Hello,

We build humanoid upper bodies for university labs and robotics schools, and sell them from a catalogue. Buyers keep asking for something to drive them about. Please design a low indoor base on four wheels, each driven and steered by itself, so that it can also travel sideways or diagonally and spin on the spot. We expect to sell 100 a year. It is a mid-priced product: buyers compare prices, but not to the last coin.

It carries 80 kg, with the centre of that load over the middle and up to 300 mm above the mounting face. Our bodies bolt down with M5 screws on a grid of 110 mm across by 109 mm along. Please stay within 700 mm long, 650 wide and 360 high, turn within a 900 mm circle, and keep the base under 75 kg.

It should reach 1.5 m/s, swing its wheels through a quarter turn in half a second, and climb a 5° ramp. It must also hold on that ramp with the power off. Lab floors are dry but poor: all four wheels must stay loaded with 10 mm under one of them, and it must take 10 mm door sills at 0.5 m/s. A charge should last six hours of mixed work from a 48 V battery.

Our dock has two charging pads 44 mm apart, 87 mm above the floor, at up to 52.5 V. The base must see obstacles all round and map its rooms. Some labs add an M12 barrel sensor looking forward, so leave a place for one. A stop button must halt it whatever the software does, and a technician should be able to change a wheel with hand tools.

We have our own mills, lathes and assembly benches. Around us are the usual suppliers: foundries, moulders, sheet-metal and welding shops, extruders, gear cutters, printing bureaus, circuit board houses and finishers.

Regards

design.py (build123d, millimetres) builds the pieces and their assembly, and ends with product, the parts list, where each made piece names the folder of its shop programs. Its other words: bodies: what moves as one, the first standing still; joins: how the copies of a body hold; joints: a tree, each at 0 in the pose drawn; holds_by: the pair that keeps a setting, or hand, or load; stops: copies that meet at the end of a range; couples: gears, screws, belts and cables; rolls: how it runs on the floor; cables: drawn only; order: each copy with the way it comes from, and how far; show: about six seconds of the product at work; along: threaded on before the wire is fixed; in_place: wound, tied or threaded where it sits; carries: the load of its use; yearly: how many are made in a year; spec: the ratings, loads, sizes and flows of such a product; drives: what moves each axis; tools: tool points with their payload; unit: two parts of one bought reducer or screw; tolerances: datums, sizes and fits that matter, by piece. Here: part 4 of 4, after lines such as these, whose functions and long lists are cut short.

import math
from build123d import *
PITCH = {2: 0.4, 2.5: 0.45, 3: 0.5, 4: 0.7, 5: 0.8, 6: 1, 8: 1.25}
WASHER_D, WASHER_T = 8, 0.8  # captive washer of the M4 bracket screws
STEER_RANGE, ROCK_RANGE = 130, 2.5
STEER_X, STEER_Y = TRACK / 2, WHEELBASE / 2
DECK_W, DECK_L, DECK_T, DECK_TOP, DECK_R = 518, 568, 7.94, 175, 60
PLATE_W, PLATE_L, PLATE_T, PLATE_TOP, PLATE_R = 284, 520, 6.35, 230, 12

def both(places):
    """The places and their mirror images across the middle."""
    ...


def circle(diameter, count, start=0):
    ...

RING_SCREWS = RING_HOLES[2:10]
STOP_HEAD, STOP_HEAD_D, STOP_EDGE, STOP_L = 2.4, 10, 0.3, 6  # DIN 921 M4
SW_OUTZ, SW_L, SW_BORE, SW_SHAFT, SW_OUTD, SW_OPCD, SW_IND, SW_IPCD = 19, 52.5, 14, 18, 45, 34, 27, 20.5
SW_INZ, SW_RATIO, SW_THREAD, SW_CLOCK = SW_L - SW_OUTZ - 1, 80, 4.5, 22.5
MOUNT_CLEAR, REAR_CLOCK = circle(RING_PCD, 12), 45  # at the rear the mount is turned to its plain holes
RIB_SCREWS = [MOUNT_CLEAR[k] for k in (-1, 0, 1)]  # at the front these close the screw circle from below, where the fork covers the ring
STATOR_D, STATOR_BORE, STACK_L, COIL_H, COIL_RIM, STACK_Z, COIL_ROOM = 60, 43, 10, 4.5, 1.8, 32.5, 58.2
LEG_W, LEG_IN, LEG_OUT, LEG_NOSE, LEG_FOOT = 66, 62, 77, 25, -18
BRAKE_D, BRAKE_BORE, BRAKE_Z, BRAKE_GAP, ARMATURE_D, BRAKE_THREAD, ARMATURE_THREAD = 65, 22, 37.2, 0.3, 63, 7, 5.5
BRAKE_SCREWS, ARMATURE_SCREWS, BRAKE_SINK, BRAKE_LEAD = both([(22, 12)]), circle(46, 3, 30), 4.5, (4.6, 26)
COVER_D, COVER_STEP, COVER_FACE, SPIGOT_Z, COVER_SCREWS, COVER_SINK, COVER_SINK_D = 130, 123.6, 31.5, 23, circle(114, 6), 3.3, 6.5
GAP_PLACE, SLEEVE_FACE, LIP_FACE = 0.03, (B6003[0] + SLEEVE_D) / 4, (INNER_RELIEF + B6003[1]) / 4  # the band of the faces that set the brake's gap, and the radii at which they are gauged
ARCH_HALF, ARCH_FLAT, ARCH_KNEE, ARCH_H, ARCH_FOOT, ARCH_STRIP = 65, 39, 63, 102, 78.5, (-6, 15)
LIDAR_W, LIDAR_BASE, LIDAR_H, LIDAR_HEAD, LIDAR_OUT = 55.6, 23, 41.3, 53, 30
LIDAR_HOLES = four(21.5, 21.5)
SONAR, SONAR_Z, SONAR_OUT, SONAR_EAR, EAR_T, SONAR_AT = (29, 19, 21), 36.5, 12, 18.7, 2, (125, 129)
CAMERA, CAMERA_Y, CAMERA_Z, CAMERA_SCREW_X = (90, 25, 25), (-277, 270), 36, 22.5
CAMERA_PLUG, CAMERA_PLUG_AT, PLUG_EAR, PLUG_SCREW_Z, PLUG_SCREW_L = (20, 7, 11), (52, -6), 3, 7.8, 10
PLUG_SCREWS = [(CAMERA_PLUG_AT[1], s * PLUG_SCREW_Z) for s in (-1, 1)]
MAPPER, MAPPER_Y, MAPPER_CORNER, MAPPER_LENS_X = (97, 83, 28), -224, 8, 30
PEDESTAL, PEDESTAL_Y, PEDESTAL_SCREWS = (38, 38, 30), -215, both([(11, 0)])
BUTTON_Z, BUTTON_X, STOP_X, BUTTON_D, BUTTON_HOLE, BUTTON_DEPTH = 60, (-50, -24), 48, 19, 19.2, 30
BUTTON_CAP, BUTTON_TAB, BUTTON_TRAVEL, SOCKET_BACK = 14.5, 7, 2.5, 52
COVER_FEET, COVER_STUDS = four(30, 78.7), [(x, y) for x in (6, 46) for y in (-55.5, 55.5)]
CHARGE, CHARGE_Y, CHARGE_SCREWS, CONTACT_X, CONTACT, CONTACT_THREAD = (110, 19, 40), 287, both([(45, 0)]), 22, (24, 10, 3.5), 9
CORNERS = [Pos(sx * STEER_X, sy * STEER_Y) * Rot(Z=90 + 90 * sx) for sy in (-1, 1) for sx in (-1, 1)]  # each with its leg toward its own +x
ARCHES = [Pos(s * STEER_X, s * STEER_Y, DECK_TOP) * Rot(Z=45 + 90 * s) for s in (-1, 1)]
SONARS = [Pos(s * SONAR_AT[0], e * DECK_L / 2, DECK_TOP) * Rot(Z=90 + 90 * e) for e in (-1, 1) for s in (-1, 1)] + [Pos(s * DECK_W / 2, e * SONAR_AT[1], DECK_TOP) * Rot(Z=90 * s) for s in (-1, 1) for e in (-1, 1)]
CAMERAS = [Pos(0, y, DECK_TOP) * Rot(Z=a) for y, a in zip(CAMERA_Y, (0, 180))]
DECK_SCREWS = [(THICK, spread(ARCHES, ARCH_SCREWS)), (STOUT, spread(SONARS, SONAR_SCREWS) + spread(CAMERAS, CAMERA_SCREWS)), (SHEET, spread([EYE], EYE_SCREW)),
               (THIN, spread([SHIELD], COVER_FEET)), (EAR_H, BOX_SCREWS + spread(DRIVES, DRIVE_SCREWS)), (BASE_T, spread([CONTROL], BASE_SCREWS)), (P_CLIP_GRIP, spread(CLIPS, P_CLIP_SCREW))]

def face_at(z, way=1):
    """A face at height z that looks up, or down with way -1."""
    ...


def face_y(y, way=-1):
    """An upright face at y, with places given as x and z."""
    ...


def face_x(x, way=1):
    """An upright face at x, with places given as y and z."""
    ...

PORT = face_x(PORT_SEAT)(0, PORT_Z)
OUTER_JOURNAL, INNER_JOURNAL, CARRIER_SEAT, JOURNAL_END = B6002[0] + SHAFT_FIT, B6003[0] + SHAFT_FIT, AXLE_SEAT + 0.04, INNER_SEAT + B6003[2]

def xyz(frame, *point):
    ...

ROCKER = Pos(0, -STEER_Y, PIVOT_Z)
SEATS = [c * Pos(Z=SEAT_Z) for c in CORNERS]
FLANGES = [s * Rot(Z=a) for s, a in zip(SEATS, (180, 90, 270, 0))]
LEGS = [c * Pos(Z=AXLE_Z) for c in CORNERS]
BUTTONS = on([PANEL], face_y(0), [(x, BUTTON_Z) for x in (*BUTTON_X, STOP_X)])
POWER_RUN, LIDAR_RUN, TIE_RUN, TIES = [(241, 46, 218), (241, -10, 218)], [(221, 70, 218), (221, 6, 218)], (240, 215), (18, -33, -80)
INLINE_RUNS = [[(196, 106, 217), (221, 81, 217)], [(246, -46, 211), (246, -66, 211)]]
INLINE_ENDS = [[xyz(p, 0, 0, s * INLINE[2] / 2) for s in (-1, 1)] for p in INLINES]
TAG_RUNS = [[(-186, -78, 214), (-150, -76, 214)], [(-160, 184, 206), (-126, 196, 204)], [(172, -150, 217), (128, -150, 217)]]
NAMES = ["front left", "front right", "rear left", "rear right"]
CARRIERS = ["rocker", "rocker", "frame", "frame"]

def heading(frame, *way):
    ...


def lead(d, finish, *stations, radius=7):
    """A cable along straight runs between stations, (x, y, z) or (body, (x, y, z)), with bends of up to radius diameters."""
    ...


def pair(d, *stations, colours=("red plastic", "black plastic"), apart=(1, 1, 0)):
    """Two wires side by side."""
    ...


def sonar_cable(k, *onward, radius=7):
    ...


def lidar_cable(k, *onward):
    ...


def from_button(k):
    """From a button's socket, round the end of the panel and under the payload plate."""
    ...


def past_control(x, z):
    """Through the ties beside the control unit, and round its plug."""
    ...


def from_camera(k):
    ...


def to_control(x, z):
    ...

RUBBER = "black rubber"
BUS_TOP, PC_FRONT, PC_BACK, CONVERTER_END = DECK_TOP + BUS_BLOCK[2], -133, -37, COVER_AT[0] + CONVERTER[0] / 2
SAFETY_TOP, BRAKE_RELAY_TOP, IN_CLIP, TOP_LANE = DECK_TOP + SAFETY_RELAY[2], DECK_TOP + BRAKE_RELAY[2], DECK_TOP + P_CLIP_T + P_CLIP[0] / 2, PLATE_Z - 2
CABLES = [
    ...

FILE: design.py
    # buttons: the power button's contact goes to the battery's switch input; the release button's to the brake relay; both lamps to the control unit; the stop's to the safety relay
    lead(3, RUBBER, *[(x, y, z - 3) for x, y, z in from_button(0)], (-90, 68, 219), (70, 68, 219), (112, 70.5, 160), (226, 70.5, 160), (226, 70.5, 108), (198, 70.5, 108)),
    lead(3, RUBBER, *[(x, y, z - 3) for x, y, z in from_button(1)], (-92, 62, 212), (-92, 62, BRAKE_RELAY_TOP)),
    *pair(2, *from_button(0), (-104, -10, 219), *to_control(180, 195), colours=("red plastic", "#1f7a70 plastic"), apart=(0, 1, 0)),
    *pair(2, *from_button(1), (-100, -6, 219), *to_control(174, 199), colours=("blue plastic", "black plastic"), apart=(0, 1, 0)),
    *pair(2, *from_button(2), (-92, 100, 220), (-86, 228, 220), (-86, 228, SAFETY_TOP), colours=("yellow plastic", "#1f7a70 plastic"), apart=(0.8, 0.6, 0.4)),
    # sensors
    sonar_cable(0, (-70, -262, 217), (-70, -175, 217), (-90, -155, 200), (-90, PC_FRONT, 200)),
    sonar_cable(1, (70, -262, 217), (70, -195, 217), (-30, -165, 200), (-30, PC_FRONT, 200)),
    sonar_cable(2, (-104, 262, 211), (-106, 0, 205), (-100, -15, 200), (-100, PC_BACK, 200)),
    sonar_cable(3, (106, 258, 211), (112, 176, 206), (190, 108, 212), (235.5, 86, 209.4), *past_control(235.5, 209.4), (140, -146, 210), (-40, -165, 210), (-40, -150, 204), (-40, PC_FRONT, 204)),
    sonar_cable(4, (-222, -92, 216), *TAG_RUNS[0], (-120, -70, 214), (-120, -12, 210), (-92, -12, 200), (-92, PC_BACK, 200)),
    sonar_cable(5, (-236, 178, 210), *TAG_RUNS[1], (-118, 150, 208), (-118, -4, 205), (-84, -4, 200), (-84, PC_BACK, 200), radius=3),
    sonar_cable(6, (215, -150, 217), *TAG_RUNS[2], (-20, -160, 211), (-20, PC_FRONT, 200)),
    sonar_cable(7, (232, 100, 208), (246, 70, 211), *past_control(246, 211)[:2], INLINE_ENDS[1][0]),
    lead(3, RUBBER, INLINE_ENDS[1][1], *past_control(246, 211)[2:], (140, -143, 206), (96, -158, 204), (-54, -168, 204), (-54, PC_FRONT, 200)),
    lidar_cable(0, (-100, -151, 190), (-100, PC_FRONT, 190)),
    lidar_cable(1, INLINE_RUNS[0][0], INLINE_ENDS[0][0]),
    lead(4, RUBBER, INLINE_ENDS[0][1], INLINE_RUNS[0][1], LIDAR_RUN[1], *past_control(233.4, 216), (120, -154, 213), (-66, -160, 214), (-66, -152, 192), (-66, PC_FRONT, 192)),
    lead(4, RUBBER, *from_camera(0), (60, -190, 217), (-45, -172, 190), (-45, PC_FRONT, 190)),
    lead(4, RUBBER, *from_camera(1), (-39, 190, 209.5), (-39, 20, 209.5), (-50, -14, 200), (-50, PC_BACK, 200)),
    lead(3, RUBBER, (-6, 5, 183), (-6, -18, 183), (-24, -18, 183), (-24, PC_BACK, 183)),
]

ALU, STEEL, SHEET_STEEL = "aluminium 6061-T6", "mild steel S235", "steel DC01"
ALLOY = "alloy steel 42CrMo4"  # bought quenched and tempered, and cut as sold
ANODISED, POWDER, BRIGHT = "#303032 anodised", "#262628 paint", "aluminium"
MADE = {
    "Floor plate": (STEEL, POWDER), "Cross wall": (STEEL, POWDER), "Keel wall": (STEEL, POWDER), "Deck": (ALU, ANODISED), "Post": (ALU, ANODISED), "Payload plate": (ALU, ANODISED),
    "Rocker beam": (ALU, ANODISED), "Rocker end": (ALU, ANODISED), "Pivot block": (ALU, ANODISED), "Pivot pin": (ALLOY, "blackened steel"),
    "Actuator mount": (ALU, ANODISED), "Stepped flange": (ALU, BRIGHT), "Motor housing": (ALU, BRIGHT), "Actuator cap": (ALU, BRIGHT), "Rotor hub": (ALU, BRIGHT),
    "Cable tube": ("stainless steel 303", "stainless steel"), "Steering board": ("FR4", "green plastic"), "Leg": (ALU, ANODISED), "Cable guard": ("PA12", "black plastic"),
    "Axle": (ALLOY, "blackened steel"), "Axle sleeve": (STEEL, "blackened steel"), "Stator carrier": (ALU, BRIGHT), "Rim": (ALU, BRIGHT), "Outer cover": (ALU, ANODISED), "Inner cover": (ALU, ANODISED), "Tyre": ("rubber NR", "#353533 rubber"),
    "Lidar arch": (SHEET_STEEL, POWDER), "Sonar bracket": (SHEET_STEEL, POWDER), "Camera bracket": (SHEET_STEEL, POWDER), "Sensor eye": (SHEET_STEEL, POWDER), "Button panel": (SHEET_STEEL, POWDER),
    "Converter cover": (SHEET_STEEL, "#3c3d40 paint"), "Battery clamp": (SHEET_STEEL, POWDER), "Control case": (ALU, "#ecebdf paint"), "Control base": ("aluminium 5052-H32", BRIGHT), "Control board": ("FR4", "green plastic"),
    "Camera pedestal": (ALU, ANODISED), "Charge block": ("acetal (POM)", "black plastic"), "Charge contact": ("brass C360", "nickel"),
}
BLACK_SCREWS = {
    "Floor screw": "ISO10642 M5x16", "Deck screw": "ISO10642 M5x16", "Post screw": "ISO4762 M8x20", "Beam bolt": "ISO4762 M6x35", "Block screw": "ISO4762 M6x20", "Steering stop": "ISO4762 M5x6", "Leg stop": "ISO4762 M5x6",
    "Ring screw": "ISO4762 M4x14", "Mount screw": "ISO4762 M4x12", "Reducer screw": "ISO4762 M3x16", "Side screw": "ISO4762 M3x6", "Hub screw": "ISO4762 M3x8", "Board screw": "ISO4762 M2x5",
    "Cap screw": "ISO4762 M2x30", "Leg screw": "ISO4762 M3x14", "Clamp screw": "ISO4762 M6x30", "Outer cover screw": "ISO4762 M3x8", "Inner cover screw": "ISO4762 M3x8", "Armature screw": "ISO4762 M3x6",
    "Brake screw": "ISO4762 M4x16", "Battery clamp screw": "ISO4762 M5x10", "Charge block screw": "ISO4762 M5x16", "Lidar screw": "ISO4762 M2.5x6", "Sonar screw": "ISO4762 M3x5", "Pedestal screw": "ISO4762 M4x45",
    "Guard screw": "ISO4762 M3x8", "Tube screw": "ISO4026 M4x16", "Pin screw": "ISO4026 M4x8",
}
BRIGHT_PARTS = {
    "Plate screw": "ISO10642 M8x20", "Contact screw": "ISO4762 M5x8", "Control board screw": "ISO4762 M3x6", "Case screw": "ISO10642 M3x8", "Camera screw": "ISO4762 M3x6",
    "Clinch nut": "CLINCH M5", "Cover stud": "STUD M3x12", "Standoff": "STANDOFF M3x8", "Block dowel": "ISO2338 4x12", "Leg dowel": "ISO2338 3x8", "Cap dowel": "ISO2338 2.5x10",
    **{f"{name} bearing {ring}": f"BEARING {size}" for name, size in (("Tube", 6801), ("Outboard", 6002), ("Inboard", 6003)) for ring in ("inner", "outer")},
}


def unit(name, material, finish, grams, *threads):
    return {"bought": name, "material": material, "finish": finish, "grams": grams, **({"threads": [t for some in threads for t in some]} if threads else {})}


def threads(face, places, d, depth, male=False, pitch=None):
    return [{"male": male, "d": d, "pitch": pitch or PITCH[d], "from": xyz(face(*p), 0, 0, 0), "to": xyz(face(*p), 0, 0, -depth)} for p in places]


REDUCER = "strain wave reducer, hollow unit 14, 80 to 1, 7.8 N m, bore 14, output with two dowel holes"
STEERING_MOTOR = "frameless torque motor 60 x 10, bore 33, 0.5 N m, 48 V, pin terminals, keying lug"
HUB_MOTOR = "frameless outer-rotor hub motor 104 x 24, 5 N m, 48 V 150 W, Hall sensors, thermistor and optical 1024-line encoder"
BRAKE = f"permanent-magnet holding brake 8 N m, 24 V 12 W, closed without power, 65 x 30, air gap {BRAKE_GAP}"
WHEEL_DRIVE = "two-channel hub motor servo drive for 24 to 48 V packs (20 to 55 V), 2 x 15 A, CAN, enable input, two brake outputs, with its plugs"
PUSH_BUTTON, STOP_BUTTON = "panel push button 19 mm, latching, flush, 1 NO + 1 NC, 5 A, lit 12 V", "emergency stop button 19 mm, 22 mm head, latching, 1 NC, 5 A"
DEPTH_CAMERA, MAPPING_CAMERA = "stereo depth camera 90 x 25 x 25, USB 5 V 3 W", "fisheye mapping camera 97 x 83 x 28, 12 V 10 W"
BATTERY_PACK = "lithium iron phosphate battery pack 48 V 20 Ah, 40 A, 15 cells charged to 52.5 V, with protection board, thermistor, switch input and plug"
CONTROL_PLUGS, WHEEL_PLUGS = "sealed 20-pin connector pair, 5 A a pin", "hub motor plug pair, keyed, 3 poles 15 A and 8 signal pins"
LOCKING_PLUG = "USB-C plug with two locking screws, moulded on its cable"
ORIGIN = [(0, 0)]
BARREL, BARREL_NUT = threads(face_at(0), ORIGIN, BUTTON_D, 16, True, 1), threads(face_at(-2), ORIGIN, BUTTON_D, 3, False, 1)
BOUGHT = {
    **{name: unit("SEMS socket screw M4x10 with captive washer", "stainless steel 304", "stainless steel", 2.2, threads(face_at(0), ORIGIN, 4, 10 - WASHER_T, True)) for name in ("Bracket screw", "Unit screw", "Panel screw")},
    "Rocker stop": unit("large flat-head screw DIN 921 M4x6, 8.8", "steel C45", "blackened steel", 2, threads(face_at(0), ORIGIN, 4, STOP_L, True)),
    "Pivot bush": unit("flanged composite bush 12 x 14 x 9, flange 20", "mild steel strip with sintered bronze and PTFE lining", "tin-plated steel", 3.96),
    "Circlip": unit("shaft circlip DIN 471 12 x 1, groove 11.5 x 1.1", "spring steel", "blackened spring steel", 0.5) | {"flexible": True},
    "Bore circlip": unit("bore circlip DIN 472 35 x 1.5, groove 37 x 1.6", "spring steel", "blackened spring steel", 3.3) | {"flexible": True},
    "Wave washer": unit("wave spring washer 18.6 x 15.3 x 0.25, 1.9 high free, 25 N", "spring steel", "blackened spring steel", 0.17) | {"flexible": True},
    "Key": unit("parallel key DIN6885 A 4 x 4 x 16, steel C45", "steel C45", "bright steel", 1.9),
    "Reducer housing": unit(REDUCER, "alloy steel", "grey steel", 483),
    "Reducer output": unit(REDUCER, "bearing steel", "bright steel", 142, threads(face_at(SW_OUTZ), circle(SW_OPCD, 8), 3, SW_THREAD)),
    "Reducer input": unit(REDUCER, "alloy steel", "bright steel", 74, threads(face_at(-SW_INZ, -1), circle(SW_IPCD, 6), 3, SW_THREAD)),
    "Steering stator": unit(STEERING_MOTOR, "laminated silicon steel", "steel", 68),
    "Steering windings": unit(STEERING_MOTOR, "copper, potted", "copper", 68),
    "Steering rotor": unit(STEERING_MOTOR, "steel ring with neodymium magnets", "nickel", 52),
    "Motor encoder ring": unit("encoder magnet ring 41 x 36 x 2.5, 30 pole pairs, axial", "bonded ferrite", "dark grey plastic", 3),
    "Output encoder ring": unit("absolute nonius encoder magnet ring 30 x 14 x 2, tracks of 32 and 31 pole pairs, axial", "bonded ferrite", "dark grey plastic", 4),
    "Phase receptacle": unit("sprung board receptacle for 1.4 mm pins, 8 A", "beryllium copper", "gold", 0.1),
    "Steering socket": unit("XT30 (2+2) board socket, 15 A with CAN", "PA6", "#f0b428 plastic", 2),
    "Steering plug": unit("XT30 (2+2) cable plug, 15 A with CAN", "PA6", "#f0b428 plastic", 2),
    "Hub stator": unit(HUB_MOTOR, "laminated silicon steel", "steel", 750),
    "Hub windings": unit(HUB_MOTOR, "copper, varnished", "copper", 250),
    "Hall board": unit(HUB_MOTOR, "FR4", "green plastic", 12),
    "Hub magnet ring": unit(HUB_MOTOR, "steel ring with neodymium magnets", "nickel", 360),
    "Wheel encoder ring": unit("reflective optical code disc 68 x 48 x 3, 1024 lines, for a gap of 0.5 to 1.5", "aluminium", "aluminium", 15),
    "Wheel socket": unit(WHEEL_PLUGS, "PA6", "black plastic", 2),
    "Wheel plug": unit(WHEEL_PLUGS, "PA6", "black plastic", 3),
    "Brake body": unit(BRAKE, "steel", "blackened steel", 470, threads(face_at(LEG_IN), BRAKE_SCREWS, 4, BRAKE_THREAD)),
    "Brake armature": unit(BRAKE, "steel", "blackened steel", 95),
    "Battery": unit(BATTERY_PACK, "steel case with cells", "#1c1c1e paint", 10500),
    "Battery plug": unit(BATTERY_PACK, "PC", "grey plastic", 40),
    "Wheel drive": unit(WHEEL_DRIVE, "aluminium", "#e8582c paint", 430),
    "Drive terminal": unit(WHEEL_DRIVE, "PA6", "#74b868 plastic", 8),
    "Drive signal plug": unit(WHEEL_DRIVE, "PA6", "white plastic", 1),
    "Converter 24 V": unit("DC-DC converter 48 V to 24 V 5 A, potted, with fuse", "aluminium", "aluminium", 190),
    "Converter 12 V": unit("DC-DC converter 48 V to 12 V 8 A, potted, with fuse", "aluminium", "aluminium", 190),
    "Navigation computer": unit("fanless computer 24 V 25 W with Wi-Fi, Ethernet, USB, CAN and RS485", "aluminium", "black paint", 450),
    "Fuse holder": unit("fuse holder with main fuse 40 A 58 V, auxiliary fuse 10 A and return stud", "PA6-GF30", "black plastic", 45),
    "Contactor": unit("sealed DC contactor 100 A, coil 12 V 3 W, with precharge and mirror contact", "PBT-GF30", "black plastic", 190),
    "Distribution block": unit("two-pole distribution block 60 V 100 A, with a blade fuse in each of seven branches", "PA6", "grey plastic", 130),
    "Charge diode": unit("ideal diode module 60 V 20 A, with fuse 15 A", "aluminium", "aluminium", 35),
    "Safety relay": unit("safety relay 24 V, three positively guided contacts 6 A, with feedback loop", "PA6", "yellow plastic", 70),
    "Brake relay": unit("brake relay module 24 V, four outputs 1 A with suppressors, release input and two diode-coupled supplies", "PA6", "grey plastic", 30),
    "Braking chopper": unit("braking chopper 54 V with resistor 3.3 ohm, 150 W, 900 W peak", "aluminium", "aluminium", 170),
    "Service inlet": unit("XT30 panel inlet 24 V 15 A", "PA6", "#f4cc20 plastic", 4),
    "Inertial sensor": unit("inertial sensor, six axes, USB 5 V", "aluminium", "blue paint", 22),
    "Control header": unit(CONTROL_PLUGS, "PBT-GF30", "black plastic", 22),
    "Control plug": unit(CONTROL_PLUGS, "PBT-GF30", "black plastic", 28),
    "Safety controller": unit("safety controller module 44 x 60 x 12 for soldering, two processors that check each other, two CAN ports, 12 V", "PA6", "black plastic", 35),
    "Vent plug": unit("membrane vent plug M6", "PA6", "#3a3a3c plastic", 1, threads(face_at(0), ORIGIN, 6, 6, True)),
    "Lidar": unit("2D lidar 55.6 x 55.6 x 41.3, 40 m, 5 V 2 W", "PC and aluminium", "#1a1a1c plastic", 115, threads(face_at(0, -1), LIDAR_HOLES, 2.5, 4.5)),
    "Sonar": unit("ultrasonic distance sensor, RS485, 5 V", "ABS", "#1e1e21 plastic", 14),
    "Depth camera": unit(DEPTH_CAMERA, "aluminium", "aluminium", 68, threads(face_y(0, 1), both([(CAMERA_SCREW_X, 0)]), 3, 5), threads(face_x(CAMERA[0] / 2), PLUG_SCREWS, 2, PLUG_SCREW_L - 1)),
    "Depth camera window": unit(DEPTH_CAMERA, "PC", "#0e1418 plastic", 4),
    "Mapping camera": unit(MAPPING_CAMERA, "aluminium", "#2c2c2e paint", 300, threads(face_at(0, -1), [(x, y + PEDESTAL_Y - MAPPER_Y) for x, y in PEDESTAL_SCREWS], 4, 10)),
    "Mapping camera lid screw": unit(MAPPING_CAMERA, "stainless steel 304", "stainless steel", 0.2),
    "Push button": unit(PUSH_BUTTON, "stainless steel 304", "stainless steel", 21.6, BARREL),
    "Push button cap": unit(PUSH_BUTTON, "stainless steel 304", "#e8503c plastic", 3.6),
    "Push button nut": unit(PUSH_BUTTON, "nickel brass", "nickel", 4.2, BARREL_NUT),
    "Stop button": unit(STOP_BUTTON, "stainless steel 304", "stainless steel", 21.6, BARREL),
    "Stop mushroom": unit(STOP_BUTTON, "aluminium", "#8c1018 paint", 7),
    "Stop button nut": unit(STOP_BUTTON, "nickel brass", "nickel", 4.2, BARREL_NUT),
    "Button socket": unit("plug-on socket for 19 mm buttons, 5 A", "PA6", "#f09a30 plastic", 5),
    "Power plug": unit("XT60 inline plug pair, 30 A", "PA6", "#f4cc20 plastic", 7),
    "Lead plug": unit("XT30 inline plug pair, 15 A", "PA6", "#f4cc20 plastic", 2),
    "Camera plug": unit(LOCKING_PLUG, "PVC", "black plastic", 3),
    "Camera plug screw": unit(LOCKING_PLUG, "nickel brass", "nickel", 1, threads(face_at(0), ORIGIN, 2, PLUG_SCREW_L, True)),
    "Mapping camera plug": unit("USB-C plug, moulded on its cable", "PVC", "black plastic", 3),
    "Harness plug": unit("latching inline plug pair, 4 poles 3 A", "PA6", "#2a2a2c plastic", 1.5),
    "Cable clip": unit("nylon P-clip 7 mm, 10 wide, M4, black", "PA6", "black plastic", 0.7) | {"flexible": True},
    "Shrink sleeve": unit("heat-shrink sleeve 6 mm", "LDPE", "black plastic", 0.1) | {"flexible": True},

    "Marker sleeve": unit("marker sleeve 2.4 mm", "LDPE", "white plastic", 0.1) | {"flexible": True},
    "Cable sleeve": unit("braided cable sleeve 9 mm", "PET", "white plastic", 2),
    "Tube bush": unit("nylon sleeve 10 x 8.5 x 10", "PA6", "black plastic", 0.25),
    "Battery pad": unit("self-adhesive EPDM foam strip 3 mm", "foam", "black foam", 4),
    "Contact washer": unit("large washer ISO 7093 M5, tinned brass", "brass", "tin", 1.6),
    "Grommet": unit("oval grommet 60 x 30 for 8 mm panels", "rubber EPDM", "black rubber", 6),
    "Cable tie": unit("cable tie 3.6 x 100", "PA6", "black plastic", 0.5),
    "Cable tag": unit("flag label for cables", "PET", "white plastic", 0.3),
    "Network adapter": unit("USB wireless network adapter 5 V", "ABS", "black plastic", 8),
}


def copies(name, count, first=1):
    return [f"{name}-{k}" for k in range(first, first + count)]


def at_corner(k, parts):
    """The copies at corner k; parts gives each name with its count at one corner."""
    return [copy for name, n in parts.items() for copy in copies(name, n, k * n + 1)]


def one(*names):
    return dict.fromkeys(names, 1)


ACTUATOR = {**one("Actuator mount", "Steering stop", "Reducer housing", "Stepped flange", "Side screw", "Motor housing", "Cap dowel", "Steering stator", "Steering windings", "Actuator cap",
                  "Tube bearing outer", "Steering board", "Steering socket", "Steering plug", "Marker sleeve"), "Reducer screw": 8, "Phase receptacle": 3, "Board screw": 3, "Cap screw": 4}
ROTOR = {**one("Reducer input", "Steering rotor", "Rotor hub", "Motor encoder ring"), "Hub screw": 3}
LEG = {**one("Leg", "Reducer output", "Cable tube", "Tube screw", "Output encoder ring", "Tube bearing inner", "Clamp screw", "Axle", "Axle sleeve", "Wave washer", "Key", "Stator carrier", "Hub stator",
             "Hub windings", "Hall board", "Outboard bearing inner", "Inboard bearing inner", "Brake body", "Tube bush", "Wheel socket", "Wheel plug", "Cable guard"),
       "Leg screw": 8, "Leg dowel": 2, "Leg stop": 2, "Brake screw": 2, "Guard screw": 2}
WHEEL = {**one("Rim", "Tyre", "Hub magnet ring", "Outer cover", "Inner cover", "Wheel encoder ring", "Outboard bearing outer", "Inboard bearing outer", "Bore circlip", "Brake armature"),
         "Outer cover screw": 6, "Inner cover screw": 6, "Armature screw": 3}
CORNER_JOINS = [  # the steering plug is no press fit: its sprung contacts hold it
    ("Steering stator", "Motor housing", "glue"), ("Cap dowel", "Motor housing", "press"), ("Steering rotor", "Rotor hub", "glue"), ("Motor encoder ring", "Rotor hub", "glue"),
    ("Tube bush", "Cable tube", "glue"), ("Output encoder ring", "Cable tube", "glue"), ("Tube bearing outer", "Actuator cap", "press"),
    ("Steering socket", "Steering board", "solder"), ("Steering plug", "Steering socket", "press"), ("Axle", "Leg", "clamp"), ("Wheel socket", "Axle", "glue"),
    ("Stator carrier", "Axle", "press"), ("Hub stator", "Stator carrier", "glue"), ("Hub magnet ring", "Rim", "glue"), ("Tyre", "Rim", "overmould"),
    ("Wheel encoder ring", "Inner cover", "glue"), ("Outboard bearing outer", "Outer cover", "press"), ("Inboard bearing outer", "Inner cover", "press"), ("Bore circlip", "Inner cover", "snap"),
]
ABOVE, BELOW = [0, 0, 1], [0, 0, -1]


def put(names, way=None, travel=30):
    return {"put": names, **({"from": way, "travel": travel} if way else {})}


def group(name, steps, way, travel):
    """What is built aside, and then put in."""
    return [{"group": name, "steps": steps}, put(["@" + name], way, travel)]


def corner_steps(k):
    def fit(names, way=None, travel=30, count=1):
        return put(at_corner(k, dict.fromkeys(names.split(", "), count)), way, travel)

    name, inward, outward = NAMES[k], heading(CORNERS[k], 1, 0, 0), heading(CORNERS[k], -1, 0, 0)
    gear = [fit("Actuator mount"), fit("Steering stop", BELOW), fit("Reducer housing, Reducer output, Reducer input", ABOVE, 60), fit("Stepped flange", ABOVE, 50),
            fit("Reducer screw", BELOW, 25, 8), fit("Side screw", heading(FLANGES[k] * PORT, 0, 0, 1), 12)]
    rotor = [fit("Rotor hub"), fit("Steering rotor", BELOW), fit("Motor encoder ring", ABOVE)]
    board = [fit("Steering board"), fit("Phase receptacle", BELOW, 10, 3), fit("Steering socket", ABOVE)]
    cap = [fit("Actuator cap"), fit("Tube bearing inner, Tube bearing outer", BELOW), *group(name + " board", board, BELOW, 30), fit("Board screw", BELOW, 12, 3)]
    leg = [fit("Leg"), fit("Leg dowel", ABOVE, 12, 2), fit("Leg stop", ABOVE, 12, 2), fit("Brake body", outward, 50), fit("Brake screw", inward, 25, 2)]
    core = [fit("Axle"), fit("Key", ABOVE), fit("Stator carrier", outward, 40), fit("Hub stator, Hub windings, Hall board", inward, 110), fit("Wave washer", outward, 15)]
    inner_cover = [fit("Inner cover"), fit("Inboard bearing inner, Inboard bearing outer", outward), fit("Bore circlip", outward, 10), fit("Wheel encoder ring", outward)]
    # a mandrel on the axle's end, guided from the rim's register, keeps the stator off the magnets on its way in
    shell = [fit("Rim"), fit("Tyre", inward, 70), fit("Hub magnet ring", inward, 60),
             *group(name + " outer cover", [fit("Outer cover"), fit("Outboard bearing inner, Outboard bearing outer", inward)], outward, 30), fit("Outer cover screw", outward, 15, 6),
             *group(name + " stator", core, inward, 70), *group(name + " inner cover", inner_cover, inward, 70),
             fit("Inner cover screw", inward, 15, 6), fit("Brake armature", inward, 55), fit("Armature screw", inward, 15, 3), fit("Axle sleeve", inward, 55)]
    rear, front = len(MOUNT_CLEAR), len(RIB_SCREWS)
    if k < 2:
        mounting = [fit("Ring screw", ABOVE, 20, len(RING_SCREWS)), put(copies("Mount screw", front, 2 * rear + front * k + 1), BELOW, 20)]
    else:
        mounting = [put(copies("Mount screw", rear, rear * (k - 2) + 1), BELOW, 20)]
    return [*group(name + " gear", gear, BELOW, 70), *mounting,
            *group(name + " motor housing", [fit("Motor housing"), fit("Cap dowel", ABOVE, 12), fit("Steering stator, Steering windings", ABOVE)], ABOVE, 30),
            *group(name + " rotor", rotor, ABOVE, 30), fit("Hub screw", ABOVE, 25, 3),
            *group(name + " leg", leg, BELOW, 40), fit("Leg screw", BELOW, 20, 8),
            *group(name + " tube", [fit("Cable tube"), fit("Output encoder ring", ABOVE, 20), fit("Tube bush", ABOVE, 15)], ABOVE, 100),
            *group(name + " cap", cap, ABOVE, 20), fit("Cap screw", ABOVE, 40, 4), fit("Tube screw", outward, 25), fit("Steering plug", ABOVE, 12),
            *group(name + " wheel", shell, outward, 130), fit("Clamp screw", BELOW, 40), fit("Wheel socket, Wheel plug", inward, 15), fit("Cable guard", inward, 15), fit("Guard screw", inward, 12, 2)]


def bracket_steps():
    steps = []
    for k in range(len(ARCHES)):
        steps += group(f"lidar {k + 1}", [put([f"Lidar arch-{k + 1}"]), put([f"Lidar-{k + 1}"], ABOVE), put(copies("Lidar screw", 4, 4 * k + 1), BELOW, 12)], ABOVE, 110)
    steps += [put(copies("Sonar bracket", 8) + ["Sensor eye-1"], ABOVE, 70)]
    for k, frame in enumerate(CAMERAS):
        steps += group(f"camera {k + 1}", [put([f"Camera bracket-{k + 1}"]), put([f"Depth camera-{k + 1}", f"Depth camera window-{k + 1}"], heading(frame, 0, -1, 0)),
                                           put([f"Camera plug-{k + 1}", *copies("Camera plug screw", 2, 2 * k + 1)], heading(frame, 1, 0, 0), 10), put(copies("Camera screw", 2, 2 * k + 1), heading(frame, 0, 1, 0), 10)], heading(frame, 0, -1, 0), 40)
    steps += [put(copies("Bracket screw", sum(len(p) for _, p in DECK_SCREWS[:3])), ABOVE, 150)]
    for k, frame in enumerate(SONARS):
        steps += [put([f"Sonar-{k + 1}"], heading(frame, 0, -1, 0)), put(copies("Sonar screw", 2, 2 * k + 1), heading(frame, 0, -1, 0), 10)]
    return steps


ROCKER_STEPS = [put(["Rocker beam-1"]), put(["Pivot bush-1"], [0, -1, 0]), put(["Pivot bush-2"], [0, 1, 0]), put(copies("Rocker end", 2), BELOW), put(copies("Beam bolt", 4), ABOVE, 45)]
DECK_STEPS = [put(["Deck-1"]), put(copies("Grommet", 2), ABOVE, 15), put(copies("Rocker stop", 2), ABOVE, 12),
              *group("pivot block", [put(["Pivot block-1"]), put(copies("Block dowel", 2), BELOW, 12)], ABOVE, 30), put(copies("Block screw", 4), BELOW),
              *group("rocker beam", ROCKER_STEPS, ABOVE, 50), put(["Pivot pin-1"], [0, 1, 0], 75), put(["Circlip-1"], [0, -1, 0], 8), put(["Pin screw-1"], ABOVE, 12),
              put(copies("Post", 8), ABOVE), put(copies("Post screw", 8), BELOW), *[step for k in range(4) for step in corner_steps(k)]]
CONTROL_STEPS = [put(["Control base-1"]), put(copies("Standoff", 4), BELOW, 12), *group("control board", [put(["Control board-1"]), put(["Control header-1", "Control plug-1", "Safety controller-1"], ABOVE)], ABOVE, 20),
                 put(copies("Control board screw", 4), ABOVE, 12), put(["Control case-1"], ABOVE, 40), put(copies("Case screw", 4), BELOW, 12), put(["Vent plug-1"], ABOVE, 12)]
PANEL_STEPS = [put(["Payload plate-1"]), put(["Button panel-1"], ABOVE), put(copies("Panel screw", 4), ABOVE, 12),
               put(copies("Push button", 2) + copies("Push button cap", 2) + ["Stop button-1", "Stop mushroom-1"], [-1, 0, 0], 45),
               put(copies("Push button nut", 2) + ["Stop button nut-1"], [1, 0, 0], 40), put(copies("Button socket", 3), [1, 0, 0], 20),
               put(["Camera pedestal-1"], ABOVE), put(["Mapping camera-1", *copies("Mapping camera lid screw", 4)], ABOVE), put(copies("Pedestal screw", 2), BELOW, 50),
               put(["Mapping camera plug-1"], [0, 1, 0], 8)]
SPIN = round(math.degrees(math.atan2(STEER_Y, STEER_X)), 1)  # every axle points at the middle
KNOBS = {"power button": "Push button cap-1", "release button": "Push button cap-2", "stop button": "Stop mushroom-1"}


def steer(*angles):
    return {f"{name} steering": a for name, a in zip(NAMES, angles)}


product = {
    "name": "Four-wheel swerve drive mobile base",
    "yearly": 100,
    "pieces": {
        **{name: {"folder": name.lower().replace(" ", "_"), "material": material, "finish": finish} for name, (material, finish) in MADE.items()},
        **{name: {"bought": size, "finish": "blackened steel"} for name, size in BLACK_SCREWS.items()},
        **{name: {"bought": size, "finish": "stainless steel"} for name, size in BRIGHT_PARTS.items()},
        **BOUGHT,
    },
    "bodies": {
        "frame": ["Floor plate-1"],
        "rocker": ["Rocker beam-1", *copies("Rocker end", 2), *copies("Beam bolt", 4), *copies("Pivot bush", 2), *copies("Ring screw", 16),
                   *copies("Mount screw", 2 * len(RIB_SCREWS), 2 * len(MOUNT_CLEAR) + 1), *at_corner(0, ACTUATOR), *at_corner(1, ACTUATOR)],
        **{f"{name} {kind}": at_corner(k, parts) for k, name in enumerate(NAMES) for kind, parts in (("leg", LEG), ("wheel", WHEEL), ("rotor", ROTOR))},
        **{name: [copy] for name, copy in KNOBS.items()},
    },
    "joins": [
        *[[f"{a}-{k}", f"{b}-{k}", how] for k in range(1, 5) for a, b, how in CORNER_JOINS],
        *[[f"Leg dowel-{k + 1}", f"Leg-{k // 2 + 1}", "press"] for k in range(8)],
        *[[f"Phase receptacle-{k + 1}", f"Steering board-{k // 3 + 1}", "solder"] for k in range(12)],
        *[[dowel, "Pivot block-1", "press"] for dowel in copies("Block dowel", 2)],
        *[[bush, "Rocker beam-1", "press"] for bush in copies("Pivot bush", 2)],
        *[[f"Battery pad-{k}", f"Battery clamp-{k}", "glue"] for k in (1, 2)],
        # nuts, studs and standoffs are clinched: the sheet flows into their undercuts
        *[[f"Clinch nut-{k + 1}", f"Battery clamp-{k // 2 + 1}", "press"] for k in range(4)],
        *[[stud, "Converter cover-1", "press"] for stud in copies("Cover stud", 4)],
        *[[standoff, "Control base-1", "press"] for standoff in copies("Standoff", 4)],
        # sockets and plugs hold by their latches and sprung contacts
        *[[f"Button socket-{k + 1}", button, "press"] for k, button in enumerate([*copies("Push button", 2), "Stop button-1"])],
        ["Mapping camera plug-1", "Mapping camera-1", "press"],
        ["Control header-1", "Control board-1", "solder"], ["Safety controller-1", "Control board-1", "solder"], ["Circlip-1", "Pivot pin-1", "snap"],
        ["Network adapter-1", "Payload plate-1", "rests"],
    ],
    "joints": [
        # the ground under the front wheels sets the rocker
        {"name": "rocker", "type": "hinge", "on": "frame", "moves": "rocker", "at": xyz(ROCKER, 0, 0, 0), "axis": [0, 1, 0], "range": [-ROCK_RANGE, ROCK_RANGE], "holds_by": "load"},
        *[joint for k, name in enumerate(NAMES) for joint in (
            {"name": f"{name} steering", "type": "hinge", "on": CARRIERS[k], "moves": f"{name} leg", "at": xyz(SEATS[k], 0, 0, 0), "axis": ABOVE, "range": [-STEER_RANGE, STEER_RANGE]},
            {"name": f"{name} rotor", "type": "hinge", "on": CARRIERS[k], "moves": f"{name} rotor", "at": xyz(SEATS[k], 0, 0, STACK_Z), "axis": ABOVE},
            {"name": f"{name} wheel", "type": "hinge", "on": f"{name} leg", "moves": f"{name} wheel", "at": xyz(LEGS[k], 0, 0, 0), "axis": [1, 0, 0]})],
        # each button's spring, latch and stops lie inside the bought unit
        *[{"name": name, "type": "slide", "on": "frame", "moves": name, "at": xyz(frame, 0, 0, 2), "axis": heading(frame, 0, 0, -1), "range": [0, BUTTON_TRAVEL]} for name, frame in zip(KNOBS, BUTTONS)],
    ],
    "stops": [{"joint": "rocker", "at": s * ROCK_RANGE, "between": ["Rocker beam-1", stop]} for s, stop in zip((-1, 1), copies("Rocker stop", 2))],
    "couples": [{"follows": f"{name} rotor", "drive": f"{name} steering", "ratio": -SW_RATIO, "between": [f"Reducer input-{k + 1}", f"Reducer output-{k + 1}"], "unit": True} for k, name in enumerate(NAMES)],
    "drives": [drive for k, name in enumerate(NAMES) for drive in (
        {"joint": f"{name} steering", "by": [f"Steering stator-{k + 1}", f"Steering rotor-{k + 1}"], "rated": 7.8, "peak": 23, "speed": 300},
        {"joint": f"{name} wheel", "by": [f"Hub stator-{k + 1}", f"Hub magnet ring-{k + 1}"], "rated": 5, "peak": 10, "speed": 1230, "brake": True})],
    "rolls": {"along": [0, -1, 0], "wheels": [[f"{name} wheel", f"Tyre-{k + 1}"] for k, name in enumerate(NAMES)]},
    # The payload's centre lies at most 300 above the plate, so that no wheel lifts in a sideways stop; sills are taken at 0.5 m/s at most
    "tools": [{"on": "Payload plate-1", "at": [0, 0, PLATE_TOP], "payload_kg": 80}],
    "carries": [{"on": ["Payload plate-1"], "newtons": 785}],
    # The sleeve's length and the inner cover's lip set the brake's air gap
    "tolerances": {
        "Axle sleeve": {"general": "ISO 2768-mK", "features": [{"at": [SLEEVE_FACE, 0, z], "place": GAP_PLACE} for z in (JOURNAL_END, LEG_IN)]},
        "Inner cover": {"general": "ISO 2768-mK", "features": [{"at": [LIP_FACE, 0, z], "place": GAP_PLACE} for z in (JOURNAL_END, COVER_FACE)]},
    },
    "cables": CABLES,
    # The screws of wheels, legs, actuators and rocker are set with medium threadlocker, and the cables are threaded as each module is built
    "order": [
        put(["Floor plate-1"]), put(copies("Cross wall", 2), ABOVE), put(copies("Keel wall", 4), ABOVE), put(copies("Floor screw", 16), BELOW, 22),
        *group("charging contacts", [put(["Charge block-1"]), put(copies("Charge contact", 2), [0, 1, 0]), put(copies("Contact washer", 2), [0, -1, 0], 8),
                                     put(copies("Contact screw", 2), [0, -1, 0], 22)], ABOVE, 30),
        put(copies("Charge block screw", 2), BELOW, 22),
        *group("deck", DECK_STEPS, ABOVE, 200), put(copies("Deck screw", 16), ABOVE, 22),
        put(["Battery-1", "Battery plug-1"], [1, 0, 0], 420),
        *[step for k in range(2) for step in group(f"battery clamp {k + 1}", [put([f"Battery clamp-{k + 1}"]), put(copies("Clinch nut", 2, 2 * k + 1), ABOVE, 10),
                                                                              put([f"Battery pad-{k + 1}"], [1 - 2 * k, 0, 0], 20)], [2 * k - 1, 0, 0], 100)],
        put(copies("Battery clamp screw", 4), BELOW, 16),
        *[put([f"Wheel drive-{k + 1}", *copies("Drive terminal", 3, 3 * k + 1), *copies("Drive signal plug", 2, 2 * k + 1)], ABOVE, 60) for k in range(2)],
        put([name + "-1" for name in ("Converter 24 V", "Converter 12 V", "Navigation computer", "Fuse holder", "Contactor", "Distribution block", "Inertial sensor", "Charge diode",
                                      "Safety relay", "Brake relay", "Braking chopper", "Service inlet")], ABOVE, 60), put(copies("Cable clip", 4), ABOVE, 60),
        *group("control unit", CONTROL_STEPS, ABOVE, 60), put(copies("Unit screw", sum(len(p) for _, p in DECK_SCREWS[4:]), len(COVER_FEET) + 1), ABOVE, 45),
        *group("converter cover", [put(["Converter cover-1"]), put(copies("Cover stud", 4), BELOW, 15)], ABOVE, 60), put(copies("Unit screw", len(COVER_FEET)), ABOVE, 45),
        *bracket_steps(), put([*copies("Power plug", 3), *copies("Harness plug", 2), "Lead plug-2"], ABOVE),
        {"put": copies("Cable sleeve", 2) + copies("Marker sleeve", 4), "in_place": "threaded"}, {"put": copies("Cable tie", 3) + copies("Cable tag", 3), "in_place": "tied"},
        *group("payload plate", PANEL_STEPS, ABOVE, 110), put(copies("Plate screw", 8), ABOVE, 25), put(["Lead plug-1", "Network adapter-1"], ABOVE),
        {"put": copies("Shrink sleeve", 3), "in_place": "threaded"},
    ],
    "show": [
        {"move": {"power button": BUTTON_TRAVEL}, "seconds": 0.3},
        {"move": {"roll": 450}, "seconds": 1.4},
        {"move": steer(SPIN, -SPIN, -SPIN, SPIN), "seconds": 0.8},
        {"move": steer(90, -90, -90, 90), "seconds": 0.8},
        {"move": steer(-45, -45, -45, -45), "seconds": 0.8},
        {"move": steer(0, 0, 0, 0), "seconds": 0.4},
        {"move": {"roll": 0}, "seconds": 1.4},
    ],
    "spec": {"grams": 65000, "volts": 48, "run_hours": 6, "size": [2 * (DECK_W / 2 + SONAR_OUT), CHARGE_Y + CHARGE[1] / 2 + CONTACT[2] - CAMERA_Y[0] + CAMERA[2], DECK_TOP + ARCH_H + LIDAR_H]},
}
